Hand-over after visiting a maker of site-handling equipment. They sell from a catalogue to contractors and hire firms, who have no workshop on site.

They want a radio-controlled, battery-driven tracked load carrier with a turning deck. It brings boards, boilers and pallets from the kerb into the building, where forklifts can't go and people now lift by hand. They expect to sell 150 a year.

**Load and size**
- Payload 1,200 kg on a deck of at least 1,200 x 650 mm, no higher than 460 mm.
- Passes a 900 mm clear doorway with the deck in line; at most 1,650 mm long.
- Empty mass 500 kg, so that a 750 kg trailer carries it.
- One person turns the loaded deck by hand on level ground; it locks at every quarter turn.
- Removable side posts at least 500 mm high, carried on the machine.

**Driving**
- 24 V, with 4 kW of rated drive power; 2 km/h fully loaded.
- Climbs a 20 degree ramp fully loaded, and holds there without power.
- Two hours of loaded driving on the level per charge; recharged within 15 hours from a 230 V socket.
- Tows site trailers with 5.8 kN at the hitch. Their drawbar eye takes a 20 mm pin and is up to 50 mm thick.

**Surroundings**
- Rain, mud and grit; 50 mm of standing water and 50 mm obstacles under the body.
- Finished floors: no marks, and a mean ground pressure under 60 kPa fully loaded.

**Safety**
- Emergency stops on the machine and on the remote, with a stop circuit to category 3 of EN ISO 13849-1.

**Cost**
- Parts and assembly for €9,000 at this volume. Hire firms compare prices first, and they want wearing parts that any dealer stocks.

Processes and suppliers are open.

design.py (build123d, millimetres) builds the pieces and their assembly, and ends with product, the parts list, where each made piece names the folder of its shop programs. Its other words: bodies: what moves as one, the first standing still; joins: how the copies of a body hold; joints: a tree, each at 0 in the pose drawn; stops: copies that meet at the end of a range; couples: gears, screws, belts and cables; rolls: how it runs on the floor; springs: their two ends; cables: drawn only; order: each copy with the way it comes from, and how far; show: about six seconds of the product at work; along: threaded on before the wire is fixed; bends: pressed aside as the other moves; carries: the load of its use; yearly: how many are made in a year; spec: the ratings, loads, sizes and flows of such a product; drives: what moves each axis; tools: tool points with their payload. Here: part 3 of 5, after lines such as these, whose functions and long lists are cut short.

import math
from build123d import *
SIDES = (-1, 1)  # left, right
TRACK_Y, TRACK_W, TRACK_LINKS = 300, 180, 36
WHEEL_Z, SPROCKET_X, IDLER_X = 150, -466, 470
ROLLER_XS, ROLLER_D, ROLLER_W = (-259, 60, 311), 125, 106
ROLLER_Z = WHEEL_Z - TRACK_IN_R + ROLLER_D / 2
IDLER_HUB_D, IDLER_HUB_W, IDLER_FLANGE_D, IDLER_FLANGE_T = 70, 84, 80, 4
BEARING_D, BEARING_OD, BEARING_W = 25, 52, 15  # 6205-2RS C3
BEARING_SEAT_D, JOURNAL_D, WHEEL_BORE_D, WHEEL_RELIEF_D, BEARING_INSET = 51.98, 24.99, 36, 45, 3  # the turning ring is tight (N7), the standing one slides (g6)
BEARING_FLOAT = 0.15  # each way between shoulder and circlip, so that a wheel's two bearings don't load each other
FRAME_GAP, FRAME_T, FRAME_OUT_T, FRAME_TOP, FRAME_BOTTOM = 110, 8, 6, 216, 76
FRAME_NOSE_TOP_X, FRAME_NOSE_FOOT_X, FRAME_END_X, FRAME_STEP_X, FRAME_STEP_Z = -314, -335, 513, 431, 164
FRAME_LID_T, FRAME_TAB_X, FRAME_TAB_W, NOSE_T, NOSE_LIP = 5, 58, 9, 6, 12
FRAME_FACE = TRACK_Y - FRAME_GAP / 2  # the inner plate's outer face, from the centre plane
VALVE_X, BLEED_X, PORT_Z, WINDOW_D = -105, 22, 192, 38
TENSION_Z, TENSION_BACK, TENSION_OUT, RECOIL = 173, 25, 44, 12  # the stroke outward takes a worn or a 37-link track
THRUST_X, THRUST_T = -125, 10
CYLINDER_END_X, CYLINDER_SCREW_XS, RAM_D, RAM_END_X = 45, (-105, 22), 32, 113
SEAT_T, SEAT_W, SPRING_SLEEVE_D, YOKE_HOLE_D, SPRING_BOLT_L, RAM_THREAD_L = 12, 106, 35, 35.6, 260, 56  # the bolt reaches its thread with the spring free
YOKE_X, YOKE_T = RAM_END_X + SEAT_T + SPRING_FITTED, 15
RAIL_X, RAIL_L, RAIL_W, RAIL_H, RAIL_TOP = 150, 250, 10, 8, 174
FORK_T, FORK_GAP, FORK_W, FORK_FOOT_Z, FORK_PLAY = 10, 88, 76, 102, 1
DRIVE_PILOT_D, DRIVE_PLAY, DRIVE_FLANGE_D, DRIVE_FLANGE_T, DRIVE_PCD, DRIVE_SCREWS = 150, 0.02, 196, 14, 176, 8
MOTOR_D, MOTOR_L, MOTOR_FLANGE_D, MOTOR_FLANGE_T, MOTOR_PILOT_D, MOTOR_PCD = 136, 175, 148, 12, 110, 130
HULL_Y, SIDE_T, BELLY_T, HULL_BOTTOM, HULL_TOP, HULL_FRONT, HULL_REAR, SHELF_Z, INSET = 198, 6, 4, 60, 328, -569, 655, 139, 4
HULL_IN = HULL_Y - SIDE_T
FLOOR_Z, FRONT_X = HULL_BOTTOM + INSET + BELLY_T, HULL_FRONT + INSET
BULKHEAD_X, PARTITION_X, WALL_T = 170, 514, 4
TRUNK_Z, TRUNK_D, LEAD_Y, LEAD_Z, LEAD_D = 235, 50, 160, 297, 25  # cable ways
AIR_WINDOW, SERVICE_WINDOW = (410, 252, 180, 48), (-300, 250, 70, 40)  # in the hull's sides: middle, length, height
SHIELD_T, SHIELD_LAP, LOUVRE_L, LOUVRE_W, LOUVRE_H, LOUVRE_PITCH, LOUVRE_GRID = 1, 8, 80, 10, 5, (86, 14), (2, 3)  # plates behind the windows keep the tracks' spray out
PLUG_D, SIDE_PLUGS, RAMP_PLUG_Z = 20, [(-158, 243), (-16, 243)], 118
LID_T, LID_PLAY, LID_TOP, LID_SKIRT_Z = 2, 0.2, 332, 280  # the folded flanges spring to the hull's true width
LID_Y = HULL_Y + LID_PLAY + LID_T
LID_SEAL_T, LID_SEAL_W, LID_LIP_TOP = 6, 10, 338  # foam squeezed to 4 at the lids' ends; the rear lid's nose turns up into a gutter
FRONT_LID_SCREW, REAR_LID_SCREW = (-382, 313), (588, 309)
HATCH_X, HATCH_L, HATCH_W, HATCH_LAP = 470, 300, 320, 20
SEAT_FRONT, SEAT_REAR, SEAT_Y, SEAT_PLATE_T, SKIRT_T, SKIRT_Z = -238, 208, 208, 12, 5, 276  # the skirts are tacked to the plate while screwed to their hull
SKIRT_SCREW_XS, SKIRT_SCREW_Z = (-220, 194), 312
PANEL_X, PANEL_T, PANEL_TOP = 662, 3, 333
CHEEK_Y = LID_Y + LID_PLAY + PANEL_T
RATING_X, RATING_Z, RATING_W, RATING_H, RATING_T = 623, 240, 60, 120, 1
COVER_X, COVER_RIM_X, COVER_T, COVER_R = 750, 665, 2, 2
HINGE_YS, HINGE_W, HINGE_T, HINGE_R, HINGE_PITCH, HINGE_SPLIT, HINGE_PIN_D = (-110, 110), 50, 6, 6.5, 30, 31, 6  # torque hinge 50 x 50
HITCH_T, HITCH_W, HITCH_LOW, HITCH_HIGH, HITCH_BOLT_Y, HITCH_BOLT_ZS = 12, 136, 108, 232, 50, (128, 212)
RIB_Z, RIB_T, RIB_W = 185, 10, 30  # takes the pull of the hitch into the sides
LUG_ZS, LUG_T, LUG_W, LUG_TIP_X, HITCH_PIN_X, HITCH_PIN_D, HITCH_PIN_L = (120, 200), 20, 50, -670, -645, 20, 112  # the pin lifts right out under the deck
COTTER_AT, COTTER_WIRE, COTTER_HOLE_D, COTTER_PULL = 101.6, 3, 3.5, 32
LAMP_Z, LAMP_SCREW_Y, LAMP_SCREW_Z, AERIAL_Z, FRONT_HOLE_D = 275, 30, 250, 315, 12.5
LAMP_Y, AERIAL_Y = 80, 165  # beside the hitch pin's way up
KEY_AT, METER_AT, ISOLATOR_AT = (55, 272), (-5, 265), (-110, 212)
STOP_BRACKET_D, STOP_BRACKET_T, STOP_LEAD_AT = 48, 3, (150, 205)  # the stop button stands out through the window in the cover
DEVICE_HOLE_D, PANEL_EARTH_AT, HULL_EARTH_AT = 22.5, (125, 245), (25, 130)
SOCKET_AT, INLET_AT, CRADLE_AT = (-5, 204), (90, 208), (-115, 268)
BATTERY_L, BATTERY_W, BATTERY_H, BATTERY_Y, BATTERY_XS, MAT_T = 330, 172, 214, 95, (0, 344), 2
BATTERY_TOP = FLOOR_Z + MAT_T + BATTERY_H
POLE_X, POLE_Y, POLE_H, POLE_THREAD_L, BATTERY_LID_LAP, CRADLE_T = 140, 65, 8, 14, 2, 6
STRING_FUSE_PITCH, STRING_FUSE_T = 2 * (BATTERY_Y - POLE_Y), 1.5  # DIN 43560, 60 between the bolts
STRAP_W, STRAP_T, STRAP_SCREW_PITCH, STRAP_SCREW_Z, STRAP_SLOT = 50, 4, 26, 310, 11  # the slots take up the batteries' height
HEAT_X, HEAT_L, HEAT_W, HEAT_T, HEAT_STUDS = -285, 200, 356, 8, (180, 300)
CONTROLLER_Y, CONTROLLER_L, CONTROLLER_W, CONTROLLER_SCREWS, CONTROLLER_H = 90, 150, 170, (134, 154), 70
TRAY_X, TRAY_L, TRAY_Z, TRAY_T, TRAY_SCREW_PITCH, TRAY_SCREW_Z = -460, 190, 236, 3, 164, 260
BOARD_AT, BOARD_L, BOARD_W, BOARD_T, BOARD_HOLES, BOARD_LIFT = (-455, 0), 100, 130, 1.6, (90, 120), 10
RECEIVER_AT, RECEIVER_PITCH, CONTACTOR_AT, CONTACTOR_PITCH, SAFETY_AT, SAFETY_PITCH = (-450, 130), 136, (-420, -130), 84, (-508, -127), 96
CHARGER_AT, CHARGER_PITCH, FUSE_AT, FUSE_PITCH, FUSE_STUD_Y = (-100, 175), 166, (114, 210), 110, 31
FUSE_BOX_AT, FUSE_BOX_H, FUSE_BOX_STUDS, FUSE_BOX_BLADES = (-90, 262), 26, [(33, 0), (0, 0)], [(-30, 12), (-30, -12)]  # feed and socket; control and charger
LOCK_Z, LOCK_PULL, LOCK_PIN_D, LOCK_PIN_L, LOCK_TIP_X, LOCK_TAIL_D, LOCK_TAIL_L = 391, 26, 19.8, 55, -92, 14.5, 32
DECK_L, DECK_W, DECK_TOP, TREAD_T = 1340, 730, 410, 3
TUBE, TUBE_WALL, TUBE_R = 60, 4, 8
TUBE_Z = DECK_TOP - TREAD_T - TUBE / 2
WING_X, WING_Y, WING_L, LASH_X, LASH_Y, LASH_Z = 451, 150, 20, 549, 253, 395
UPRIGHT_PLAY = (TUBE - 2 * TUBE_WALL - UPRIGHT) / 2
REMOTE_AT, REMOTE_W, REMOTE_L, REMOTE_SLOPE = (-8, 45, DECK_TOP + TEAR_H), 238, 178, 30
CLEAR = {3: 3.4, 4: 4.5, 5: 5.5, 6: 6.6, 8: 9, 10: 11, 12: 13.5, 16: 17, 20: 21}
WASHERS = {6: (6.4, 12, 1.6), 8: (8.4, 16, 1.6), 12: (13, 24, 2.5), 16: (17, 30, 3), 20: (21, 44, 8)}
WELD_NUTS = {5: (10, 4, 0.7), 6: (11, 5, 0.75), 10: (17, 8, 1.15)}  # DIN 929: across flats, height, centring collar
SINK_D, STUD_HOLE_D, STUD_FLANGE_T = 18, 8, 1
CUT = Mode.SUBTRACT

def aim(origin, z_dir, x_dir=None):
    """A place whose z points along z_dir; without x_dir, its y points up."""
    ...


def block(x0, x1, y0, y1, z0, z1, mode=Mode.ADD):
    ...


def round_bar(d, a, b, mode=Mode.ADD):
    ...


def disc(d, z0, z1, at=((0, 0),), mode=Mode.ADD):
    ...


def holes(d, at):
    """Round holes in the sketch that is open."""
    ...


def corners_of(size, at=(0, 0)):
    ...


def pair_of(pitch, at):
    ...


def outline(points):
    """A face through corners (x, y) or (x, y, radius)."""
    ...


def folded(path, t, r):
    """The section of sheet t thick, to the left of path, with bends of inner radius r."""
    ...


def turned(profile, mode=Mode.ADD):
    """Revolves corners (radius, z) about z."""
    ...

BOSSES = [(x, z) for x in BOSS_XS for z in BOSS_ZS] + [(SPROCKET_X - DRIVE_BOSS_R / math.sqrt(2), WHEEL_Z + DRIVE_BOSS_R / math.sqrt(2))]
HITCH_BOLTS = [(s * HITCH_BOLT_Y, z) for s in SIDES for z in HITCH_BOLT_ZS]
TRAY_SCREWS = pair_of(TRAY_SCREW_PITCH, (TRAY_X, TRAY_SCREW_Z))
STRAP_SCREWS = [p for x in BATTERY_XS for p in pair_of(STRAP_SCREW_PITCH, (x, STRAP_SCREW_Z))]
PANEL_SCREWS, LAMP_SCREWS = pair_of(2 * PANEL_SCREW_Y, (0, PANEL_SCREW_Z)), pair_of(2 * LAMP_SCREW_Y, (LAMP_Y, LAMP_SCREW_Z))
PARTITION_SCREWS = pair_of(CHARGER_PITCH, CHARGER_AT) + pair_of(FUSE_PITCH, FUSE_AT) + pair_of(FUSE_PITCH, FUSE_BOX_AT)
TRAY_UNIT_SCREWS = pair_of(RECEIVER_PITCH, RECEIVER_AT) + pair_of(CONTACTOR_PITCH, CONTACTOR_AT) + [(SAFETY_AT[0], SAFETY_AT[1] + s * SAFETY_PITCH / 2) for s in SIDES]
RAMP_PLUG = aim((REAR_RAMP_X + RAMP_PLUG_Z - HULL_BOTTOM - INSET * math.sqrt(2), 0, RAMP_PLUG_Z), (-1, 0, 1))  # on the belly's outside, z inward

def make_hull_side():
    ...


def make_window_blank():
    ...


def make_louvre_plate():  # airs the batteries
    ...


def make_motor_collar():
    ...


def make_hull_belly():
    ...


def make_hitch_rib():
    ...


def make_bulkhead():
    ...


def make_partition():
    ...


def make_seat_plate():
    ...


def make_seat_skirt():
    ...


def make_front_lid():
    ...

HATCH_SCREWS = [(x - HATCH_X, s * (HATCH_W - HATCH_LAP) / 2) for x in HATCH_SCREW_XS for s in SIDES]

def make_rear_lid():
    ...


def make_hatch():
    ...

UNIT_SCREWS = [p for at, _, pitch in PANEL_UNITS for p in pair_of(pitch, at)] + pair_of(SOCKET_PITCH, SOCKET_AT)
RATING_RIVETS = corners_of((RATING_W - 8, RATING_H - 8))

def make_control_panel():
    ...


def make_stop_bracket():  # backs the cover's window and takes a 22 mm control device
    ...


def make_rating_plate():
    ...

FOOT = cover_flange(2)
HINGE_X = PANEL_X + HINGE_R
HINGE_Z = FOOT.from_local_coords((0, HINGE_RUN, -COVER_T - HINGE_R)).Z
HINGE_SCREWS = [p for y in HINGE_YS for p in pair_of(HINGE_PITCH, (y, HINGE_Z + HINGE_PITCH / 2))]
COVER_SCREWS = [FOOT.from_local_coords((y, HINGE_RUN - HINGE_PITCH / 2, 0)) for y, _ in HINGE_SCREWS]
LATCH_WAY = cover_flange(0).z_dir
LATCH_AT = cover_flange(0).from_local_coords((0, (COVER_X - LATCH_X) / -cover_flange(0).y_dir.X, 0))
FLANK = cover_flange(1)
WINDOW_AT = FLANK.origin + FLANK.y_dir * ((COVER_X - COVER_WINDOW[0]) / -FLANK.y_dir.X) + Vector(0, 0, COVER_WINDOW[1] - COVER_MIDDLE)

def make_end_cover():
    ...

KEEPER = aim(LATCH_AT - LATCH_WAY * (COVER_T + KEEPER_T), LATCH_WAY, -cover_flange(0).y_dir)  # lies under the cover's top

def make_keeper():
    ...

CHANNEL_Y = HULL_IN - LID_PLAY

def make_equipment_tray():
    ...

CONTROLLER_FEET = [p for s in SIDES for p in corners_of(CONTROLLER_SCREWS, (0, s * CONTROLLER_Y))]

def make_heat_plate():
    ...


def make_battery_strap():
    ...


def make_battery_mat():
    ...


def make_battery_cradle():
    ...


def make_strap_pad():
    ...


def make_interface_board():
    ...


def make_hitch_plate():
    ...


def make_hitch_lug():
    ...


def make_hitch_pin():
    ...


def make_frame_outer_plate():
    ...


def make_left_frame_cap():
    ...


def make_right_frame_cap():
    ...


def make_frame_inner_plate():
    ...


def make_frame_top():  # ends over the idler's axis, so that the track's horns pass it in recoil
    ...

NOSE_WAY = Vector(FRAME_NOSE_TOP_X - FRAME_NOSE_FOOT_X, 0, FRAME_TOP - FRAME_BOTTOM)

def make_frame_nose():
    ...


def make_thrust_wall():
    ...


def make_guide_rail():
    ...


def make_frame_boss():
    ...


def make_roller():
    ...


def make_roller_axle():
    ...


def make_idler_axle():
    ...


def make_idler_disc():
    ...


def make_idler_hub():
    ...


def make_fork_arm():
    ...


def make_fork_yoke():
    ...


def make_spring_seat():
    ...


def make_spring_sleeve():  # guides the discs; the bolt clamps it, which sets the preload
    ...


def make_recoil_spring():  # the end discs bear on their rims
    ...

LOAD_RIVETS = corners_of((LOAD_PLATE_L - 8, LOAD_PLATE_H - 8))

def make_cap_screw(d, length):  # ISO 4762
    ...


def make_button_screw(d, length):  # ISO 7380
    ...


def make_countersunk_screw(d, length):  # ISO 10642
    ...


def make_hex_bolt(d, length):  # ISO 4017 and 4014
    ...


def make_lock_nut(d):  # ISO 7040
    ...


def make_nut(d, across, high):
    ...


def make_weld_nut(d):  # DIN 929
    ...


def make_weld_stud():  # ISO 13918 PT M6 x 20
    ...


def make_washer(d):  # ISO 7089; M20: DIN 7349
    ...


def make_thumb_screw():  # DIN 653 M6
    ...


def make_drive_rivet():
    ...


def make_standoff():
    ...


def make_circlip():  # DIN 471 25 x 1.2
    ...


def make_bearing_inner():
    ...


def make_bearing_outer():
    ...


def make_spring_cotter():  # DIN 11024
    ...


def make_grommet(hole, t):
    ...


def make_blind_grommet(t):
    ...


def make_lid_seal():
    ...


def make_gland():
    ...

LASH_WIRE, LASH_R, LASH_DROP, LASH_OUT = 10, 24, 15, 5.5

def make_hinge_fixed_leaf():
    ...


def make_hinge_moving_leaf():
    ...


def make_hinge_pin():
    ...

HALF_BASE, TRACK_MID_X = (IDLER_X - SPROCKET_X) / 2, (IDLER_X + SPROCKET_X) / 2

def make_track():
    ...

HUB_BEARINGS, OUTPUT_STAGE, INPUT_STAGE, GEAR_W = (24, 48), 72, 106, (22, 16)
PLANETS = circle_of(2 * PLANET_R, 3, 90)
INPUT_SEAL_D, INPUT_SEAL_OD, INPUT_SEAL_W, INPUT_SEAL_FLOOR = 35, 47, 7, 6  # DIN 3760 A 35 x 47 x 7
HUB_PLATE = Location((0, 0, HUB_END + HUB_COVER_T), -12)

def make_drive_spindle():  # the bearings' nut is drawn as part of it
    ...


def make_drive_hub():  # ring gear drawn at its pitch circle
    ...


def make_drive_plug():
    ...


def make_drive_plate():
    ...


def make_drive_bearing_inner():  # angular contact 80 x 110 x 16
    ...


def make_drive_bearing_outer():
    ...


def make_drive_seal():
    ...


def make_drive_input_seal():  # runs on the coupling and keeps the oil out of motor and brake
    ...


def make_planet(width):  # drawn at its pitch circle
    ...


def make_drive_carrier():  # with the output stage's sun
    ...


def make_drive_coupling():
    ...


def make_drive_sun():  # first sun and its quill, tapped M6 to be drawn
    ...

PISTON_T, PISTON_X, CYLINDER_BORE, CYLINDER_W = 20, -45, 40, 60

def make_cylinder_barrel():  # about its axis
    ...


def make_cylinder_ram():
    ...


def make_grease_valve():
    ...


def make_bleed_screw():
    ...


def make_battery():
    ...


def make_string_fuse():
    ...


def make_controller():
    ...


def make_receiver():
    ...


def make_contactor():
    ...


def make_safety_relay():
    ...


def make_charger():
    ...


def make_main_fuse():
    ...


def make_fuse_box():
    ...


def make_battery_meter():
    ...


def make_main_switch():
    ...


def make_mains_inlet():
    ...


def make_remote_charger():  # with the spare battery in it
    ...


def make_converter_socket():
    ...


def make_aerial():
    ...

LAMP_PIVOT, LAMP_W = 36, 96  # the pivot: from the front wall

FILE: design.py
def make_lamp_bracket():
    with BuildPart() as bracket:
        with BuildSketch(Plane.XZ.offset(LAMP_Z - LAMP_SCREW_Z)):
            add(folded([(-LAMP_W / 2 - 3, 50), (-LAMP_W / 2 - 3, 0), (LAMP_W / 2 + 3, 0), (LAMP_W / 2 + 3, 50)], 3, 2))
        extrude(amount=40, both=True)
        with BuildSketch(Plane.YZ):
            add(outline([(-40, 0), (-15, 0), (14, LAMP_PIVOT, 8), (-2, LAMP_PIVOT + 14, 8), (-40, 22, 10)]))
        extrude(amount=LAMP_W, both=True, mode=Mode.INTERSECT)
        disc(CLEAR[6], 0, 3, pair_of(2 * LAMP_SCREW_Y, (0, LAMP_SCREW_Z - LAMP_Z)), CUT)
        round_bar(CLEAR[6], (-LAMP_W, 0, LAMP_PIVOT), (LAMP_W, 0, LAMP_PIVOT), CUT)
    return bracket.part


def make_lamp():
    with BuildPart() as lamp:
        with BuildSketch(Plane.YZ):
            add(outline([(-14, 22, 6), (-14, 60, 10), (2, 72, 10), (38, 52, 8), (38, 14, 6), (8, 10, 6)]))
        extrude(amount=LAMP_W / 2, both=True)
        fillet(lamp.faces().filter_by(Axis.X).edges(), 4)
        with Locations(*[aim((s * (LAMP_W / 2 + 3), 0, LAMP_PIVOT), (s, 0, 0)) for s in SIDES]):
            add(make_button_screw(6, 10))  # its own pivot screws
    return lamp.part


# ---------------------------------------------------------------- bought: remote control

KEYPAD = Plane((0, 3, 25), x_dir=(1, 0, 0), z_dir=(0, -math.sin(math.radians(REMOTE_SLOPE)), math.cos(math.radians(REMOTE_SLOPE))))
SCREEN = Plane((0, 54, 55), x_dir=(1, 0, 0), z_dir=(0, -0.9, 0.42))
HOOP = Plane((4, 134, 103), x_dir=(1, 0, 0), z_dir=(0, -0.29, 0.96))
REMOTE_BACK, POD_W, STOP_ON_KEYPAD, PADDLES_AT, WHIP_AT = 76, 122, (-80, 72), pair_of(40, (4, 140)), (4, 158)
STEM_D, STEM_L = 8, 10  # of button, paddles and aerial
STOP_SEAT = [KEYPAD.from_local_coords((*STOP_ON_KEYPAD, z)) for z in (0, -STEM_L - 2)]


def make_remote_housing():
    half = REMOTE_W / 2
    with BuildPart() as housing:
        with BuildSketch():
            add(outline([(-half, 0, 18), (half, 0, 18), (half, 72, 20), (half - 16, 98, 20), (half - 12, REMOTE_L, 36), (12 - half, REMOTE_L, 36), (16 - half, 98, 20), (-half, 72, 20)]))
        extrude(amount=REMOTE_BACK)
        split(bisect_by=KEYPAD, keep=Keep.BOTTOM)
        fillet(housing.faces().sort_by(Axis.Z)[0].edges(), 9)
        with BuildSketch(Plane.YZ):  # display pod
            foot, brow = SCREEN.from_local_coords((0, -6)), SCREEN.from_local_coords((0, 58))
            add(outline([(foot.Y, foot.Z), (100, foot.Z), (100, brow.Z, 6), (brow.Y, brow.Z, 3)]))
        extrude(amount=POD_W / 2, both=True)
        with BuildPart() as guard:  # guard hoop
            with BuildSketch(HOOP):
                RectangleRounded(REMOTE_W + 6, 112, 52)
                RectangleRounded(REMOTE_W - 16, 90, 41, mode=CUT)
            extrude(amount=20)
            fillet([e for f in guard.faces().filter_by(Axis((0, 0, 0), HOOP.z_dir)) for e in f.edges()], 4)
        for s in SIDES:
            with BuildSketch(Plane.XY.offset(REMOTE_BACK - 6)):  # the hoop's rear posts
                with Locations((4 + s * 56, REMOTE_L - 1)):
                    RectangleRounded(22, 9, 4)
            extrude(amount=54)
            with BuildSketch(Plane.XY.offset(REMOTE_BACK - 10)):  # and its front cheeks
                add(outline([(s * 55, 88), (s * 84, 90, 3), (s * 104, 106, 3), (s * 98, 112, 3), (s * 80, 97), (s * 55, 94)]))
            extrude(amount=30)
            with BuildSketch(Plane.XY.offset(44)):  # belt loops
                with Locations((s * half, 56)):
                    RectangleRounded(28, 40, 5)
                    RectangleRounded(18, 30, 2, mode=CUT)
            extrude(amount=6)
            with Locations((4 + s * 82, 146, REMOTE_BACK)):  # rotary selectors
                Cylinder(15, 50, mode=Mode.ADD)
        for plane, cover in ((KEYPAD, make_remote_keypad()), (SCREEN, make_remote_bezel())):
            add(plane * cover, mode=CUT)
        disc(STEM_D, REMOTE_BACK - STEM_L - 2, REMOTE_BACK, [*PADDLES_AT, WHIP_AT], CUT)
        round_bar(STEM_D, *STOP_SEAT, CUT)
    return housing.part


def make_remote_keypad():
    half = REMOTE_W / 2 - 5
    with BuildPart() as keypad:
        with BuildSketch():
            add(outline([(-half, 2, 13), (half, 2, 13), (half, 78, 14), (half - 12, 95, 3), (POD_W / 2 + 1, 95), (POD_W / 2 + 1, 54), (-POD_W / 2 - 1, 54), (-POD_W / 2 - 1, 95), (12 - half, 95, 3), (-half, 78, 14)]))
            holes(STEM_D + 1, [STOP_ON_KEYPAD])
        extrude(amount=0.8)
        with BuildSketch():
            with Locations((0, 27)):
                with GridLocations(19, 21, 11, 2):
                    RectangleRounded(14, 14, 3)
        extrude(amount=1.4)
    return keypad.part


def make_remote_bezel():
    with BuildPart() as bezel:
        with BuildSketch():
            with Locations((0, 28)):
                RectangleRounded(100, 52, 3)
                Rectangle(66, 38, mode=CUT)
        extrude(amount=1.5)
    return bezel.part


def make_remote_display():
    with BuildPart() as display:
        block(-33, 33, 9, 47, 0, 1)
    return display.part


def make_remote_stop():
    with BuildPart() as button:
        turned([(0, -STEM_L), (STEM_D / 2, -STEM_L), (STEM_D / 2, 0), (8, 0), (8, 9), (12.5, 10), (12.5, 21, 3), (0, 22)])
    return button.part


def make_remote_paddle():
    with BuildPart() as paddle:
        with BuildSketch(Plane.XZ):
            add(outline([(-13, 0), (13, 0), (10, 44, 3), (-10, 44, 3)]))
        extrude(amount=7, both=True)
        disc(STEM_D, -STEM_L, 0)
    return paddle.part


def make_remote_aerial():
    with BuildPart() as aerial:
        turned([(0, -STEM_L), (STEM_D / 2, -STEM_L), (STEM_D / 2, 0), (6, 0), (3, 56), (2.2, 58), (2.2, 114), (3.5, 116), (3.5, 126, 3), (0, 126)])
    return aerial.part


def make_remote_belt():
    with BuildPart() as belt:
        with BuildSketch():
            RectangleRounded(376, 124, 18)
        extrude(amount=11)
        fillet(belt.faces().filter_by(Axis.Z).edges(), 4)
        with BuildSketch(Plane.XZ.offset(-45)):  # the long end of the webbing
            add(folded([(150, 9), (196, 9), (226, 22), (300, -3), (372, -3), (412, 32), (446, 38)], 2, 40))
        extrude(amount=50)
        block(-200, 460, -70, 70, -10, 0, CUT)
        block(290, 375, -5, 45, 0, 2)
        with BuildSketch(Plane.YZ.offset(-184)):  # the short end stands on edge
            add(outline([(40, 6), (42, 6), (42, 52), (40, 52)]))
        extrude(amount=46)
        with BuildSketch(Plane.XZ):
            add(outline([(-190, 60), (-190, 11), (-176, 11), (-185, 53)]))
            add(outline([(-170, 53), (-136, 11), (-130, 11), (-130, 60)]))
        extrude(amount=-60, mode=CUT)
        with BuildSketch(Plane.XZ.offset(-47)):  # buckle
            add(outline([(436, 42, 5), (458, 0, 4), (478, 2, 4), (458, 52, 8)]))
        extrude(amount=54)
    return belt.part


# ---------------------------------------------------------------- bought: stop button, key switch and P-clip, to their data sheets

EMERGENCY_STOP_D = 22  # threaded body in the hole
EMERGENCY_STOP_COLLAR = 29.5  # collar diameter
EMERGENCY_STOP_COLLAR_H = 11  # collar height
EMERGENCY_STOP_HEAD = 40  # mushroom head diameter
EMERGENCY_STOP_HEAD_H = 19  # head height
EMERGENCY_STOP_RISE = 39  # head's top above the panel, without a key
EMERGENCY_STOP_TRAVEL = 5  # travel to the latch
EMERGENCY_STOP_KEY_D = 0  # lock barrel in the head, 0 for twist release
EMERGENCY_STOP_PANEL = 2  # panel thickness that it is drawn for
EMERGENCY_STOP_MAX_PANEL = 5  # thickest panel
EMERGENCY_STOP_NUT = 29  # fixing ring diameter
EMERGENCY_STOP_NUT_H = 6  # fixing ring height
EMERGENCY_STOP_DEEP = 47  # depth behind the panel's front, without solder tabs
EMERGENCY_STOP_BLOCK_W = 10  # width of one contact block
EMERGENCY_STOP_BLOCK_L = 38  # length of the contact blocks
EMERGENCY_STOP_BLOCKS = 2  # contact blocks side by side
EMERGENCY_STOP_SCREW = 5.5  # head of a terminal screw, turned from behind (0: solder tabs)
EMERGENCY_STOP_TERM_W = 0  # solder tab's width (0: screw terminals)
EMERGENCY_STOP_TERM_T = 0  # solder tab's thickness
EMERGENCY_STOP_TERM_L = 0  # solder tab's length


def make_emergency_stop_body():
    with BuildPart() as body:
        Cylinder(EMERGENCY_STOP_COLLAR / 2, EMERGENCY_STOP_COLLAR_H, align=(Align.CENTER, Align.CENTER, Align.MIN))
        fillet(body.edges().group_by(Axis.Z)[-1], 1.2)
        Cylinder(EMERGENCY_STOP_D / 2, EMERGENCY_STOP_MAX_PANEL + EMERGENCY_STOP_NUT_H + 2, rotation=(180, 0, 0), align=(Align.CENTER, Align.CENTER, Align.MIN))
        with Locations((0, 0, EMERGENCY_STOP_COLLAR_H)):
            Cylinder(0.41 * EMERGENCY_STOP_D + 0.15, 2 * EMERGENCY_STOP_TRAVEL + 2, mode=Mode.SUBTRACT)  # the head's stem slides here
    return body.part

def make_emergency_stop_head():
    with BuildPart() as head:
        with Locations((0, 0, EMERGENCY_STOP_RISE - EMERGENCY_STOP_HEAD_H / 2)):
            Cylinder(EMERGENCY_STOP_HEAD / 2, EMERGENCY_STOP_HEAD_H)
        fillet(head.edges().group_by(Axis.Z)[-1], 0.5 * EMERGENCY_STOP_HEAD_H)
        fillet(head.edges().group_by(Axis.Z)[0], 1.5)
        with Locations((0, 0, EMERGENCY_STOP_COLLAR_H - 0.8)):
            Cylinder(0.41 * EMERGENCY_STOP_D, EMERGENCY_STOP_RISE - EMERGENCY_STOP_COLLAR_H - 2, align=(Align.CENTER, Align.CENTER, Align.MIN))
        if EMERGENCY_STOP_KEY_D:
            with Locations((0, 0, EMERGENCY_STOP_RISE - 1)):
                Cylinder(EMERGENCY_STOP_KEY_D / 2, 5, align=(Align.CENTER, Align.CENTER, Align.MIN))
            with Locations((0, 0, EMERGENCY_STOP_RISE + 4)):
                Box(2, 0.55 * EMERGENCY_STOP_KEY_D, 6, mode=Mode.SUBTRACT)  # keyway
        else:
            with BuildSketch(Plane.XY.offset(EMERGENCY_STOP_RISE)):  # arrows that show the way to turn
                for a in (0, 120, 240):
                    SlotArc(CenterArc((0, 0), 0.19 * EMERGENCY_STOP_HEAD, a, 60), 0.035 * EMERGENCY_STOP_HEAD)
                    with Locations(Location((0.19 * EMERGENCY_STOP_HEAD * math.cos(math.radians(a)), 0.19 * EMERGENCY_STOP_HEAD * math.sin(math.radians(a)), 0), (0, 0, a + 30))):
                        RegularPolygon(0.07 * EMERGENCY_STOP_HEAD, 3)
            extrude(amount=-0.7, mode=Mode.SUBTRACT)
    return head.part


def make_emergency_stop_nut():
    with BuildPart() as nut:
        with Locations((0, 0, -EMERGENCY_STOP_PANEL - EMERGENCY_STOP_NUT_H / 2)):
            Cylinder(EMERGENCY_STOP_NUT / 2, EMERGENCY_STOP_NUT_H)
            with PolarLocations(EMERGENCY_STOP_NUT / 2, 12):
                Cylinder(0.05 * EMERGENCY_STOP_NUT, EMERGENCY_STOP_NUT_H, mode=Mode.SUBTRACT)
            Cylinder(EMERGENCY_STOP_D / 2, EMERGENCY_STOP_NUT_H, mode=Mode.SUBTRACT)
    return nut.part


def make_emergency_stop_contacts():
    top = -EMERGENCY_STOP_MAX_PANEL - EMERGENCY_STOP_NUT_H - 2
    with BuildPart() as contacts:
        with Locations((0, 0, top - 3)):
            Box(EMERGENCY_STOP_COLLAR, EMERGENCY_STOP_COLLAR, 6)  # coupling on the body's end
        fillet(contacts.edges().filter_by(Axis.Z), 2)
        with Locations((0, 0, (top - 6 - EMERGENCY_STOP_DEEP) / 2)):
            with GridLocations(EMERGENCY_STOP_BLOCK_W, 0, EMERGENCY_STOP_BLOCKS, 1):
                Box(EMERGENCY_STOP_BLOCK_W - 0.3, EMERGENCY_STOP_BLOCK_L, EMERGENCY_STOP_DEEP + top - 6)
        if EMERGENCY_STOP_SCREW:
            with GridLocations(EMERGENCY_STOP_BLOCK_W, EMERGENCY_STOP_BLOCK_L, EMERGENCY_STOP_BLOCKS, 2):
                with Locations((0, 0, 8 - EMERGENCY_STOP_DEEP)):
                    Box(4.5, 12, 4.5, mode=Mode.SUBTRACT)  # the wire goes in at the block's end
            with GridLocations(EMERGENCY_STOP_BLOCK_W, EMERGENCY_STOP_BLOCK_L - 10, EMERGENCY_STOP_BLOCKS, 2):
                with Locations((0, 0, -EMERGENCY_STOP_DEEP)):
                    Cylinder(EMERGENCY_STOP_SCREW / 2 + 0.5, 6, mode=Mode.SUBTRACT)
                with Locations((0, 0, 2.2 - EMERGENCY_STOP_DEEP)):
                    Cylinder(EMERGENCY_STOP_SCREW / 2, 2.4)  # terminal screw, sunk
                with Locations((0, 0, 1 - EMERGENCY_STOP_DEEP)):
                    Box(EMERGENCY_STOP_SCREW, 1, 1.6, mode=Mode.SUBTRACT)
        else:
            with Locations((0, 0, -EMERGENCY_STOP_DEEP - EMERGENCY_STOP_TERM_L / 2)):
                with GridLocations(EMERGENCY_STOP_BLOCK_W, EMERGENCY_STOP_BLOCK_L - 1.6 * EMERGENCY_STOP_TERM_W, EMERGENCY_STOP_BLOCKS, 2):
                    Box(EMERGENCY_STOP_TERM_W, EMERGENCY_STOP_TERM_T, EMERGENCY_STOP_TERM_L)
    return contacts.part


KEY_SELECTOR_SWITCH_BEZEL = 30  # bezel diameter
KEY_SELECTOR_SWITCH_RIM = 9  # bezel height above the panel
KEY_SELECTOR_SWITCH_FACE = 19  # diameter of the turning part in the bezel
KEY_SELECTOR_SWITCH_TALL = 42  # highest point above the panel
KEY_SELECTOR_SWITCH_DRAWN = 45  # pointer as drawn, left of upright
KEY_SELECTOR_SWITCH_PANEL = 2  # panel thickness that the nut is drawn for
KEY_SELECTOR_SWITCH_BLOCKS = 1  # contact blocks, side by side
KEY_SELECTOR_SWITCH_DEPTH = 45  # depth behind the panel's front, without wires


def make_key_selector_switch_head():
    with BuildPart() as head:
        with Locations((0, 0, KEY_SELECTOR_SWITCH_RIM / 2)):
            Cylinder(KEY_SELECTOR_SWITCH_BEZEL / 2, KEY_SELECTOR_SWITCH_RIM)
        chamfer(head.edges().group_by(Axis.Z)[-1], 1.5)
        with Locations((0, 0, -8)):
            Cylinder(11, 16)  # M22 barrel through the panel
        with Locations((0, 11.5, -0.4 * KEY_SELECTOR_SWITCH_PANEL)):
            Box(3, 2.4, 0.8 * KEY_SELECTOR_SWITCH_PANEL)  # lug that sits in the hole's notch
        with Locations((0, 0, KEY_SELECTOR_SWITCH_RIM / 2 + 1)):
            Cylinder(KEY_SELECTOR_SWITCH_FACE / 2 + 0.15, KEY_SELECTOR_SWITCH_RIM - 2, mode=Mode.SUBTRACT)  # pocket for the turning part
        with Locations((0, 0, -9)):
            Cylinder(8, 14, mode=Mode.SUBTRACT)
    return head.part


def make_key_selector_switch_nut():
    with BuildPart() as nut:
        with Locations((0, 0, -KEY_SELECTOR_SWITCH_PANEL - 2.5)):
            Cylinder(14.3, 5)
            Cylinder(11, 5, mode=Mode.SUBTRACT)
            with PolarLocations(14.6, 12):
                Cylinder(1.2, 5, mode=Mode.SUBTRACT)  # grips for the ring spanner
    return nut.part


def make_key_selector_switch_lock():
    with BuildPart() as lock:
        with Locations((0, 0, KEY_SELECTOR_SWITCH_RIM / 2 + 1.75)):
            Cylinder(KEY_SELECTOR_SWITCH_FACE / 2, KEY_SELECTOR_SWITCH_RIM - 0.5)
        chamfer(lock.edges().group_by(Axis.Z)[-1], 0.6)
        with Locations((0, 0, (KEY_SELECTOR_SWITCH_RIM + KEY_SELECTOR_SWITCH_TALL) / 2 - 6)):
            Box(2, 8, KEY_SELECTOR_SWITCH_TALL - KEY_SELECTOR_SWITCH_RIM - 12)  # the key's blade
        with BuildSketch(Plane.YZ):
            with Locations((0, KEY_SELECTOR_SWITCH_TALL - 10)):
                RectangleRounded(24, 20, 7)
            with Locations((0, KEY_SELECTOR_SWITCH_TALL - 5)):
                Circle(2.5, mode=Mode.SUBTRACT)  # for a key ring
        extrude(amount=1, both=True)
    return lock.part.rotate(Axis.Z, KEY_SELECTOR_SWITCH_DRAWN)


def make_key_selector_switch_contacts():
    deep = KEY_SELECTOR_SWITCH_DEPTH - 20
    with BuildPart() as block:
        with Locations((0, 0, -16)):
            Box(30, 34, 8)  # carrier, clamped on the barrel
        with Locations((0, 0, -14)):
            Cylinder(11.05, 4, mode=Mode.SUBTRACT)
        with Locations((0, 0, -20 - deep / 2)):
            with GridLocations(20, 1, KEY_SELECTOR_SWITCH_BLOCKS, 1):
                Box(9.8, 40, deep)
        with Locations((0, 0, -KEY_SELECTOR_SWITCH_DEPTH)):
            with GridLocations(20, 30, KEY_SELECTOR_SWITCH_BLOCKS, 2):
                Cylinder(3.3, 8, mode=Mode.SUBTRACT)
        with Locations((0, 0, -KEY_SELECTOR_SWITCH_DEPTH + 3)):
            with GridLocations(20, 30, KEY_SELECTOR_SWITCH_BLOCKS, 2):
                Cylinder(2.9, 2)  # terminal screws
                with Locations((0, 0, -1)):
                    Box(5, 0.8, 1.2, mode=Mode.SUBTRACT)
        with Locations((0, 0, -KEY_SELECTOR_SWITCH_DEPTH + 8)):
            with GridLocations(20, 40, KEY_SELECTOR_SWITCH_BLOCKS, 2):
                Box(5, 8, 4, mode=Mode.SUBTRACT)  # wire entries
    return block.part


P_CLIP_D = 10  # diameter of the cable, pipe or hose that it holds
P_CLIP_W = 12  # width of the steel band
P_CLIP_T = 0.8  # thickness of the band
P_CLIP_LINER = 1.5  # thickness of the rubber under the band
P_CLIP_BEND = 1.5  # inner radius of the upper leg's bend
P_CLIP_HOLE = 5.3  # screw hole
P_CLIP_HX = 13.0  # from the bundle's axis to the screw
P_CLIP_END = 19.0  # from the bundle's axis to the legs' end
P_CLIP_RUN = 5.34  # straight rubber on the lower leg
P_CLIP_ARC = 285  # how far the rubber goes round the loop
P_CLIP_WIDE = 14.4  # width over the rubber


def make_p_clip_band():
    r, b = P_CLIP_D / 2 + P_CLIP_LINER + P_CLIP_T / 2, P_CLIP_BEND + P_CLIP_T / 2  # to the middle of the band: the loop, the upper leg's bend
    zl, zu = r + P_CLIP_T / 2, 1.5 * P_CLIP_T + 0.2
    fall = math.asin((zl - zu - b) / (r + b))
    xb = (r + b) * math.cos(fall)
    deg = math.degrees(fall)
    with BuildPart() as band:
        with BuildLine(Plane.XZ) as path:
            Line((P_CLIP_END, P_CLIP_T / 2), (0, P_CLIP_T / 2))
            CenterArc((0, zl), r, -90, -270 - deg)
            CenterArc((xb, zu + b), b, 180 - deg, 90 + deg)
            Line((xb, zu), (P_CLIP_END, zu))
        with BuildSketch(Plane(origin=(P_CLIP_END, 0, P_CLIP_T / 2), x_dir=(0, 1, 0), z_dir=(-1, 0, 0))):
            Rectangle(P_CLIP_W, P_CLIP_T)
        sweep(path=path.line)
        with Locations((P_CLIP_HX, 0)):
            Cylinder(P_CLIP_HOLE / 2, 10, mode=Mode.SUBTRACT)
        fillet(band.edges().filter_by(Axis.Z).group_by(Axis.X)[-1], 0.4 * P_CLIP_W)  # the legs' rounded ends
    return band.part


def make_p_clip_liner():
    r = P_CLIP_D / 2 + P_CLIP_LINER  # the band's inside
    zl = r + P_CLIP_T
    with BuildPart() as liner:
        with BuildSketch(Plane.YZ) as channel:  # a channel that grips the band's edges
            with Locations((0, (P_CLIP_T + P_CLIP_LINER - 0.8) / 2)):
                Rectangle(P_CLIP_WIDE, P_CLIP_T + P_CLIP_LINER + 0.8)
            with Locations((0, P_CLIP_T / 2)):
                Rectangle(P_CLIP_W + 0.1, P_CLIP_T + 0.1, mode=Mode.SUBTRACT)
            with Locations((0, -0.5)):
                Rectangle(P_CLIP_W - 4, 1.2, mode=Mode.SUBTRACT)
        extrude(amount=P_CLIP_RUN)
        revolve(channel.sketch, axis=Axis((0, 0, zl), (0, 1, 0)), revolution_arc=P_CLIP_ARC)
        split(bisect_by=Plane.XY)  # the screw presses the lips flat on the face below
    return liner.part


# ---------------------------------------------------------------- places

UP, DOWN, BACK, AHEAD, LEFT, RIGHT = (0, 0, 1), (0, 0, -1), (1, 0, 0), (-1, 0, 0), (0, -1, 0), (0, 1, 0)


def across(s, x, out, z, way=1):
    """On side s, out from the centre plane; z points outward (way 1) or inward (-1)."""
    return aim((x, s * out, z), (0, s * way, 0))


def upright_plate(s, out, t):
    """A plate drawn in x and z, whose inner face lies out from the centre plane."""
    return Location((0, max(s * out, s * (out + t)), 0), (90, 0, 0))


def facing_back(x, at=(0, 0)):
    return aim((x, *at), BACK)


def facing_ahead(x, at):
    return aim((x, *at), AHEAD)


def lift(z):
    return Location((0, 0, z))


def on_each(places, spots, z=0, turn=0):
    return [place * Location((x, y, z), (turn, 0, 0)) for place in places for x, y in spots]


ROLLERS = [across(s, x, TRACK_Y, ROLLER_Z) for s in SIDES for x in ROLLER_XS]
IDLERS = [across(s, IDLER_X, TRACK_Y, WHEEL_Z) for s in SIDES]
ENDS = (Location(), Location((0, 0, 0), (0, 180, 0)))  # the outer and the inner end of a wheel
WHEEL_ENDS = [(at * end, w) for wheels, w in ((ROLLERS, ROLLER_W), (IDLERS, IDLER_HUB_W)) for at in wheels for end in ENDS]
BEARINGS = [at * lift(w / 2 - BEARING_INSET - BEARING_W) for at, w in WHEEL_ENDS]
ROLLER_WASHERS = [at * end * lift(FRAME_GAP / 2 + t) for at in ROLLERS for end, t in zip(ENDS, (FRAME_OUT_T, FRAME_T))]
IDLER_WASHERS = [at * end * lift(FORK_GAP / 2 + FORK_T) for at in IDLERS for end in ENDS]
DRIVES = [across(s, SPROCKET_X, FRAME_FACE, WHEEL_Z) for s in SIDES]
MOTORS = [across(s, SPROCKET_X, FRAME_FACE - FRAME_T, WHEEL_Z, -1) for s in SIDES]
BRAKES = [at * lift(MOTOR_L) for at in MOTORS]
CYLINDERS = [Location((0, s * TRACK_Y, TENSION_Z)) for s in SIDES]
FRAME_WASHERS = [across(s, x, HULL_IN, z, -1) for s in SIDES for x, z in BOSSES]
SKIRT_SCREWS = [across(s, x, HULL_Y + LID_PLAY + SKIRT_T, SKIRT_SCREW_Z) for s in SIDES for x in SKIRT_SCREW_XS]
HITCH_WASHERS = [aim((FRONT_X + BELLY_T, y, z), BACK) for y, z in HITCH_BOLTS]
BATTERIES = [Location((x, s * BATTERY_Y, FLOOR_Z + MAT_T)) for x in BATTERY_XS for s in SIDES]
WALL_XS = (-BULKHEAD_X - WALL_T, BULKHEAD_X, PARTITION_X)
TRAY_TOP, HEAT_TOP = TRAY_Z + TRAY_T, FLOOR_Z + HEAT_T
LAMP = aim((FRONT_X, LAMP_Y, LAMP_Z), AHEAD)
HINGES = [aim((PANEL_X, y, HINGE_Z), BACK, DOWN) for y in HINGE_YS]
COVER_LEAVES = [aim(Vector(HINGE_X, y, HINGE_Z) + FOOT.z_dir * HINGE_R, -FOOT.z_dir, -FOOT.y_dir) for y in HINGE_YS]
HINGE_SCREW_TOP, PANEL_IN, HATCH = HINGE_T + 0.3, PANEL_X - PANEL_T, Location((HATCH_X, 0, LID_TOP))
STUDS = on_each([Location((HEAT_X, 0, FLOOR_Z))], corners_of(HEAT_STUDS)) + [facing_back(PARTITION_X + WALL_T, HULL_EARTH_AT), facing_ahead(PANEL_IN, PANEL_EARTH_AT)]
STUD_WASHERS = [at * lift(t) for at, t in zip(STUDS, 4 * [HEAT_T] + 2 * [STUD_FLANGE_T])]  # the earth leads' ring terminals aren't drawn
RATING = aim((RATING_X, -CHEEK_Y, RATING_Z), LEFT)
PIN_TOP = LUG_ZS[1] + LUG_T
STOP, KEY = aim(WINDOW_AT - FLANK.z_dir * COVER_T, FLANK.z_dir), facing_back(PANEL_X, KEY_AT)
POLE_TOP, STRAP_TOP = BATTERY_TOP + POLE_H, BATTERY_TOP + MAT_T + STRAP_T
POLE_BOLTS = [(x + POLE_X, s * (BATTERY_Y + v * POLE_Y), POLE_TOP + STRING_FUSE_T * (v < 0)) for x in BATTERY_XS for s in SIDES for v in SIDES]  # the leads' lugs aren't drawn
CLIPS = [Location((x, s * LEAD_Y, STRAP_TOP), -90 * s) for x, s in ((BATTERY_XS[0], -1), (BATTERY_XS[1], -1), (BATTERY_XS[1], 1))]
LID_SEALS = [aim((x, 0, z), way) for x, z, way in ((SEAT_FRONT, HULL_TOP + LID_SEAL_W / 2, AHEAD), (SEAT_REAR, HULL_TOP + LID_SEAL_W / 2, BACK), (PANEL_IN, PANEL_TOP - LID_SEAL_W / 2, AHEAD))]
CORNERS = [(i, j) for i in SIDES for j in SIDES]
TUBE_X, TUBE_Y = (DECK_L - TUBE) / 2, (DECK_W - TUBE) / 2
UPRIGHT_Y, UPRIGHT_Z = TUBE_Y - UPRIGHT_PLAY, TUBE_Z - UPRIGHT_PLAY  # as the wing bolt presses it
LOAD_PLATES = [aim((0, s * DECK_W / 2, TUBE_Z), (0, s, 0)) for s in SIDES]
WING_NUTS = [aim((i * WING_X, j * DECK_W / 2, TUBE_Z), (0, j, 0)) for i, j in CORNERS] + [aim((i * DECK_L / 2, j * WING_Y, TUBE_Z), (i, 0, 0)) for i, j in CORNERS]
WING_TURNS = (60, 0, 0, 30, 0, 0, 0, 0)
WING_OUT = 4 * [WING_L - TUBE_WALL - 2 * UPRIGHT_PLAY] + 4 * [WELD_NUTS[10][1]]  # on an upright, or screwed home where the tube is empty
LASHINGS = ([aim((i * LASH_X, j * (DECK_W / 2 + LASH_OUT), LASH_Z), (0, j, 0)) for i, j in CORNERS]
            + [aim((i * (DECK_L / 2 + LASH_OUT), j * LASH_Y, LASH_Z), (i, 0, 0)) for i, j in CORNERS])
REMOTE = Location(REMOTE_AT)


def on_lock(x):
    return aim((x, 0, LOCK_Z), AHEAD)


if __name__ == "__main__":
    def copies(piece, places):
        return [place * piece for place in places]

    assembly = Compound(children=[
        # hull
        *copies(make_hull_belly(), [Location()]),  # Hull belly
        *copies(make_hull_side(), [upright_plate(s, HULL_IN, SIDE_T) for s in SIDES]),  # Hull side
        *copies(make_bulkhead(), [facing_back(x) for x in WALL_XS[:2]]),  # Bulkhead
        *copies(make_partition(), [facing_back(PARTITION_X)]),  # Partition
        *copies(make_hitch_rib(), [Location((FRONT_X + BELLY_T, 0, RIB_Z))]),  # Hitch rib
        *copies(make_weld_nut(5), [facing_ahead(PANEL_IN, at) for at in UNIT_SCREWS + HINGE_SCREWS] + [aim(at, FOOT.z_dir) for at in COVER_SCREWS] + on_each([HATCH], HATCH_SCREWS, -LID_T, 180)
                + [facing_ahead(PARTITION_X, at) for at in PARTITION_SCREWS] + on_each([lift(TRAY_Z)], TRAY_UNIT_SCREWS, 0, 180)),  # Weld nut M5
        *copies(make_weld_nut(6), [facing_ahead(PANEL_IN - BELLY_T, at) for at in PANEL_SCREWS] + [facing_back(FRONT_X + BELLY_T, at) for at in LAMP_SCREWS]),  # Weld nut M6
        *copies(make_weld_stud(), STUDS),  # Weld stud
        *copies(make_washer(6), STUD_WASHERS),  # Washer M6
        *copies(make_lock_nut(6), [at * lift(WASHERS[6][2]) for at in STUD_WASHERS]),  # Lock nut M6
        *copies(make_weld_nut(10), WING_NUTS + [across(s, x, HULL_IN, SKIRT_SCREW_Z, -1) for s in SIDES for x in SKIRT_SCREW_XS]),  # Weld nut M10
        *copies(make_grommet(TRUNK_D, WALL_T), [facing_back(x, (0, TRUNK_Z)) for x in WALL_XS]),  # Trunk grommet
        *copies(make_grommet(LEAD_D, WALL_T), [facing_back(x, (s * LEAD_Y, LEAD_Z)) for x in WALL_XS for s in SIDES]),  # Lead grommet
        *copies(make_blind_grommet(SIDE_T), [across(s, x, HULL_Y, z, -1) for s in SIDES for x, z in SIDE_PLUGS]),  # Side plug
        *copies(make_blind_grommet(BELLY_T), [RAMP_PLUG]),  # Belly plug
        *copies(make_louvre_plate(), [across(s, AIR_WINDOW[0], HULL_IN - SHIELD_T, AIR_WINDOW[1]) for s in SIDES]),  # Louvre plate
        *copies(make_window_blank(), [across(s, SERVICE_WINDOW[0], HULL_IN - SHIELD_T, SERVICE_WINDOW[1]) for s in SIDES]),  # Window blank
        *copies(make_motor_collar(), [across(s, SPROCKET_X, HULL_Y, WHEEL_Z) for s in SIDES]),  # Motor collar
        *copies(make_lid_seal(), LID_SEALS),  # Lid seal
        *copies(make_gland(), [facing_back(FRONT_X + BELLY_T, (LAMP_Y, LAMP_Z))]),  # Lamp gland
        *copies(make_nut(12, 18, 6), [LAMP, facing_ahead(PANEL_IN, STOP_LEAD_AT)]),  # Gland nut
        *copies(make_seat_plate(), [lift(HULL_TOP)]),  # Seat plate
        *copies(make_seat_skirt(), [upright_plate(s, HULL_Y + LID_PLAY, SKIRT_T) for s in SIDES]),  # Seat skirt
        *copies(make_button_screw(10, 20), SKIRT_SCREWS[::2]),  # Front skirt screw
        *copies(make_button_screw(10, 20), SKIRT_SCREWS[1::2]),  # Skirt screw
        *copies(make_front_lid(), [Location()]),  # Front lid
        *copies(make_rear_lid(), [Location()]),  # Rear lid
        *copies(make_hatch(), [HATCH]),  # Hatch
        *copies(make_button_screw(5, 8), on_each([HATCH], HATCH_SCREWS, LID_T)),  # Hatch screw
        *copies(make_button_screw(6, 8), [across(s, FRONT_LID_SCREW[0], LID_Y, FRONT_LID_SCREW[1]) for s in SIDES]),  # Lid screw
        *copies(make_button_screw(6, 12), [across(s, REAR_LID_SCREW[0], CHEEK_Y, REAR_LID_SCREW[1]) for s in SIDES] + [facing_back(PANEL_X, at) for at in PANEL_SCREWS]
                + [facing_ahead(FRONT_X - 3, at) for at in LAMP_SCREWS]),  # Screw M6x12
        # rear panel and end cover
        *copies(make_control_panel(), [Location()]),  # Control panel
        *copies(make_keeper(), [KEEPER]),  # Keeper
        *copies(make_stop_bracket(), [STOP * lift(-STOP_BRACKET_T)]),  # Stop bracket
        *copies(make_gland(), [facing_back(PANEL_X, STOP_LEAD_AT)]),  # Panel gland
        *copies(make_rating_plate(), [RATING]),  # Rating plate
        *copies(make_drive_rivet(), on_each([RATING], RATING_RIVETS, RATING_T) + on_each(LOAD_PLATES, LOAD_RIVETS, RATING_T)),  # Drive rivet
        *copies(make_end_cover(), [Location()]),  # End cover
        *copies(make_hinge_fixed_leaf(), HINGES),  # Hinge fixed leaf
        *copies(make_hinge_moving_leaf(), COVER_LEAVES),  # Hinge moving leaf
        *copies(make_hinge_pin(), HINGES),  # Hinge pin
        *copies(make_countersunk_screw(5, 16), [facing_back(PANEL_X + HINGE_SCREW_TOP, at) for at in HINGE_SCREWS]),  # Hinge screw
        *copies(make_countersunk_screw(5, 12), [aim(at, -FOOT.z_dir) * lift(COVER_T + HINGE_SCREW_TOP) for at in COVER_SCREWS]),  # Cover screw
        *copies(make_thumb_screw(), [aim(LATCH_AT, LATCH_WAY)]),  # Thumb screw
        *copies(make_emergency_stop_body(), [STOP]),  # Stop button body
        *copies(make_emergency_stop_head(), [STOP]),  # Stop button head
        *copies(make_emergency_stop_nut(), [STOP * lift(EMERGENCY_STOP_PANEL - STOP_BRACKET_T)]),  # Stop button nut
        *copies(make_emergency_stop_contacts(), [STOP]),  # Stop button contacts
        *copies(make_key_selector_switch_head(), [KEY]),  # Key switch head
        *copies(make_key_selector_switch_lock(), [KEY]),  # Key switch lock
        *copies(make_key_selector_switch_nut(), [KEY * lift(KEY_SELECTOR_SWITCH_PANEL - PANEL_T)]),  # Key switch nut
        *copies(make_key_selector_switch_contacts(), [KEY]),  # Key switch contacts
        *copies(make_battery_meter(), [facing_back(PANEL_X, METER_AT)]),  # Battery meter
        *copies(make_main_switch(), [facing_back(PANEL_X, ISOLATOR_AT)]),  # Main switch
        *copies(make_mains_inlet(), [facing_back(PANEL_X, INLET_AT)]),  # Mains inlet
        *copies(make_remote_charger(), [facing_back(PANEL_X, CRADLE_AT)]),  # Remote charger
        *copies(make_converter_socket(), [facing_back(PANEL_X, SOCKET_AT)]),  # Converter socket
        *copies(make_button_screw(5, 10), [facing_back(PANEL_X + 3, at) for at in UNIT_SCREWS]),  # Screw M5x10
        *copies(make_button_screw(5, 12), [facing_back(PARTITION_X + WALL_T + 4, at) for at in PARTITION_SCREWS] + on_each([lift(TRAY_TOP + 4)], TRAY_UNIT_SCREWS)),  # Screw M5x12
        # front
        *copies(make_hitch_plate(), [facing_back(FRONT_X - HITCH_T)]),  # Hitch plate
        *copies(make_hitch_lug(), [Location((HITCH_PIN_X, 0, z)) for z in LUG_ZS]),  # Hitch lug
        *copies(make_hitch_pin(), [Location((HITCH_PIN_X, 0, PIN_TOP), 90)]),  # Hitch pin
        *copies(make_spring_cotter(), [Location((HITCH_PIN_X, 0, PIN_TOP - COTTER_AT), 180)]),  # Spring cotter
        *copies(make_hex_bolt(12, 35), [aim((FRONT_X - HITCH_T, y, z), AHEAD) for y, z in HITCH_BOLTS]),  # Hitch bolt
        *copies(make_lamp_bracket(), [LAMP]),  # Lamp bracket
        *copies(make_lamp(), [LAMP]),  # Work lamp
        *copies(make_aerial(), [aim((FRONT_X, AERIAL_Y, AERIAL_Z), AHEAD)]),  # Aerial
        *copies(make_nut(12, 15, 4), [facing_back(FRONT_X + BELLY_T, (AERIAL_Y, AERIAL_Z))]),  # Aerial nut
        *copies(make_button_screw(6, 10), [across(s, x, CHANNEL_Y - t, z, -1) for t, spots in ((TRAY_T, TRAY_SCREWS), (STRAP_T, STRAP_SCREWS)) for s in SIDES for x, z in spots]),  # Screw M6x10
        # batteries and electrics
        *copies(make_battery_mat(), [Location((x, 0, FLOOR_Z)) for x in BATTERY_XS]),  # Battery mat
        *copies(make_battery_cradle(), [Location((x, 0, FLOOR_Z + MAT_T)) for x in BATTERY_XS]),  # Battery cradle
        *copies(make_battery(), BATTERIES),  # Battery
        *copies(make_string_fuse(), [Location((x + POLE_X, 0, POLE_TOP), 90) for x in BATTERY_XS]),  # String fuse
        *copies(make_hex_bolt(8, 12), [Location(at) for at in POLE_BOLTS]),  # Pole bolt
        *copies(make_p_clip_band(), CLIPS),  # Lead clip band
        *copies(make_p_clip_liner(), CLIPS),  # Lead clip liner
        *copies(make_button_screw(5, 6), on_each(CLIPS, [(P_CLIP_HX, 0)], 2 * P_CLIP_T + 0.2)),  # Clip screw
        *copies(make_strap_pad(), [Location((x, 0, BATTERY_TOP)) for x in BATTERY_XS]),  # Strap pad
        *copies(make_battery_strap(), [Location((x, 0, 0)) for x in BATTERY_XS]),  # Battery strap
        *copies(make_heat_plate(), [Location((HEAT_X, 0, FLOOR_Z))]),  # Heat plate
        *copies(make_controller(), [Location((HEAT_X, s * CONTROLLER_Y, HEAT_TOP)) for s in SIDES]),  # Motor controller
        *copies(make_cap_screw(6, 16), on_each([Location((HEAT_X, 0, HEAT_TOP))], CONTROLLER_FEET, 9)),  # Controller screw
        *copies(make_equipment_tray(), [Location()]),  # Equipment tray
        *copies(make_standoff(), on_each([lift(TRAY_TOP)], corners_of(BOARD_HOLES, BOARD_AT))),  # Standoff
        *copies(make_interface_board(), [Location((*BOARD_AT, TRAY_TOP + BOARD_LIFT))]),  # Interface board
        *copies(make_cap_screw(3, 6), on_each([lift(TRAY_TOP + BOARD_LIFT + BOARD_T)], corners_of(BOARD_HOLES, BOARD_AT))),  # Board screw
        *copies(make_receiver(), [Location((*RECEIVER_AT, TRAY_TOP))]),  # Radio receiver
        *copies(make_contactor(), [Location((*CONTACTOR_AT, TRAY_TOP))]),  # Contactor
        *copies(make_safety_relay(), [Location((*SAFETY_AT, TRAY_TOP), 90)]),  # Safety relay
        *copies(make_charger(), [facing_back(PARTITION_X + WALL_T, CHARGER_AT)]),  # Battery charger
        *copies(make_main_fuse(), [facing_back(PARTITION_X + WALL_T, FUSE_AT)]),  # Main fuse
        *copies(make_fuse_box(), [facing_back(PARTITION_X + WALL_T, FUSE_BOX_AT)]),  # Fuse box
        # track frames
        *copies(make_frame_inner_plate(), [upright_plate(s, FRAME_FACE - FRAME_T, FRAME_T) for s in SIDES]),  # Frame inner plate

        *copies(make_frame_outer_plate(), [upright_plate(s, FRAME_FACE + FRAME_GAP, FRAME_OUT_T) for s in SIDES]),  # Frame outer plate
        *copies(make_left_frame_cap(), [Location((0, -FRAME_FACE - FRAME_GAP - FRAME_OUT_T, 0))]),  # Left frame cap
        *copies(make_right_frame_cap(), [Location((0, FRAME_FACE + FRAME_GAP + FRAME_OUT_T, 0))]),  # Right frame cap
        *copies(make_frame_top(), [Location((0, s * TRACK_Y, FRAME_TOP - FRAME_LID_T)) for s in SIDES]),  # Frame top
        *copies(make_frame_nose(), [aim((FRAME_NOSE_FOOT_X, s * FRAME_FACE, FRAME_BOTTOM), Vector(0, s, 0).cross(NOSE_WAY), (0, s, 0)) * lift(-s * NOSE_T / 2) for s in SIDES]),  # Frame nose
        *copies(make_thrust_wall(), [facing_back(THRUST_X - THRUST_T, (s * TRACK_Y, FRAME_TOP - FRAME_LID_T)) for s in SIDES]),  # Thrust wall
        *copies(make_guide_rail(), [Location((RAIL_X, s * (TRACK_Y + v * (FRAME_GAP - RAIL_W) / 2), RAIL_TOP - RAIL_H / 2)) for s, v in CORNERS]),  # Guide rail
        *copies(make_frame_boss(), [across(s, x, FRAME_FACE - FRAME_T, z, -1) for s in SIDES for x, z in BOSSES]),  # Frame boss
        *copies(make_washer(12), FRAME_WASHERS + IDLER_WASHERS + HITCH_WASHERS),  # Washer M12
        *copies(make_hex_bolt(12, 25), [at * lift(WASHERS[12][2]) for at in FRAME_WASHERS]),  # Frame bolt
        *copies(make_lock_nut(12), [at * lift(WASHERS[12][2]) for at in IDLER_WASHERS + HITCH_WASHERS]),  # Lock nut M12
        # rollers, idlers and tensioners
        *copies(make_roller(), ROLLERS),  # Roller
        *copies(make_roller_axle(), ROLLERS),  # Roller axle
        *copies(make_washer(16), ROLLER_WASHERS),  # Washer M16
        *copies(make_lock_nut(16), [at * lift(WASHERS[16][2]) for at in ROLLER_WASHERS]),  # Lock nut M16
        *copies(make_idler_disc(), IDLERS),  # Idler disc
        *copies(make_idler_hub(), IDLERS),  # Idler hub
        *copies(make_idler_axle(), IDLERS),  # Idler axle
        *copies(make_bearing_inner(), BEARINGS),  # Bearing inner ring
        *copies(make_bearing_outer(), BEARINGS),  # Bearing outer ring
        *copies(make_circlip(), [at * lift(BEARING_W + BEARING_FLOAT + 0.05) for at in BEARINGS]),  # Circlip
        *copies(make_fork_arm(), [upright_plate(s, TRACK_Y + v * (FORK_GAP + FORK_T) / 2 - FORK_T / 2, FORK_T) for s, v in CORNERS]),  # Fork arm
        *copies(make_fork_yoke(), [at * facing_back(YOKE_X) for at in CYLINDERS]),  # Fork yoke
        *copies(make_cylinder_barrel(), CYLINDERS),  # Tension cylinder barrel
        *copies(make_cylinder_ram(), CYLINDERS),  # Tension cylinder ram
        *copies(make_grease_valve(), [across(s, VALVE_X, TRACK_Y + CYLINDER_W / 2, PORT_Z - 4) for s in SIDES]),  # Grease valve
        *copies(make_bleed_screw(), [across(s, BLEED_X + 3, TRACK_Y + CYLINDER_W / 2, PORT_Z + 2) for s in SIDES]),  # Bleed screw
        *copies(make_button_screw(10, 16), [Location((x, s * TRACK_Y, FRAME_TOP)) for s in SIDES for x in CYLINDER_SCREW_XS]),  # Cylinder screw
        *copies(make_spring_seat(), [at * facing_back(RAM_END_X) for at in CYLINDERS]),  # Spring seat
        *copies(make_spring_sleeve(), [at * facing_back(RAM_END_X + SEAT_T) for at in CYLINDERS]),  # Spring sleeve
        *copies(make_recoil_spring(), [at * facing_back(RAM_END_X + SEAT_T) for at in CYLINDERS]),  # Recoil spring
        *copies(make_washer(20), [at * facing_back(YOKE_X + YOKE_T) for at in CYLINDERS]),  # Washer M20
        *copies(make_hex_bolt(20, SPRING_BOLT_L), [at * facing_back(YOKE_X + YOKE_T + WASHERS[20][2]) for at in CYLINDERS]),  # Spring bolt
        *copies(make_track(), [Location((TRACK_MID_X, s * TRACK_Y, WHEEL_Z)) for s in SIDES]),  # Track
        # drives
        *copies(make_drive_spindle(), DRIVES),  # Drive spindle
        *copies(make_drive_hub(), DRIVES),  # Drive hub
        *copies(make_drive_plate(), [at * HUB_PLATE for at in DRIVES]),  # Drive plate
        *copies(make_drive_seal(), [at * lift(DRIVE_FLANGE_T + 2) for at in DRIVES]),  # Drive seal
        *copies(make_drive_input_seal(), [at * lift(INPUT_SEAL_FLOOR - INPUT_SEAL_W) for at in DRIVES]),  # Drive input seal
        *copies(make_drive_bearing_inner(), [at * lift(z) for at in DRIVES for z in HUB_BEARINGS]),  # Drive bearing inner ring
        *copies(make_drive_bearing_outer(), [at * lift(z) for at in DRIVES for z in HUB_BEARINGS]),  # Drive bearing outer ring
        *copies(make_planet(GEAR_W[0]), on_each(DRIVES, PLANETS, OUTPUT_STAGE)),  # Output planet
        *copies(make_drive_carrier(), DRIVES),  # Drive carrier
        *copies(make_planet(GEAR_W[1]), on_each(DRIVES, PLANETS, INPUT_STAGE)),  # Input planet
        *copies(make_drive_sun(), DRIVES),  # Drive sun
        *copies(make_drive_coupling(), DRIVES),  # Drive coupling
        *copies(make_drive_plug(), DRIVES),  # Drive plug
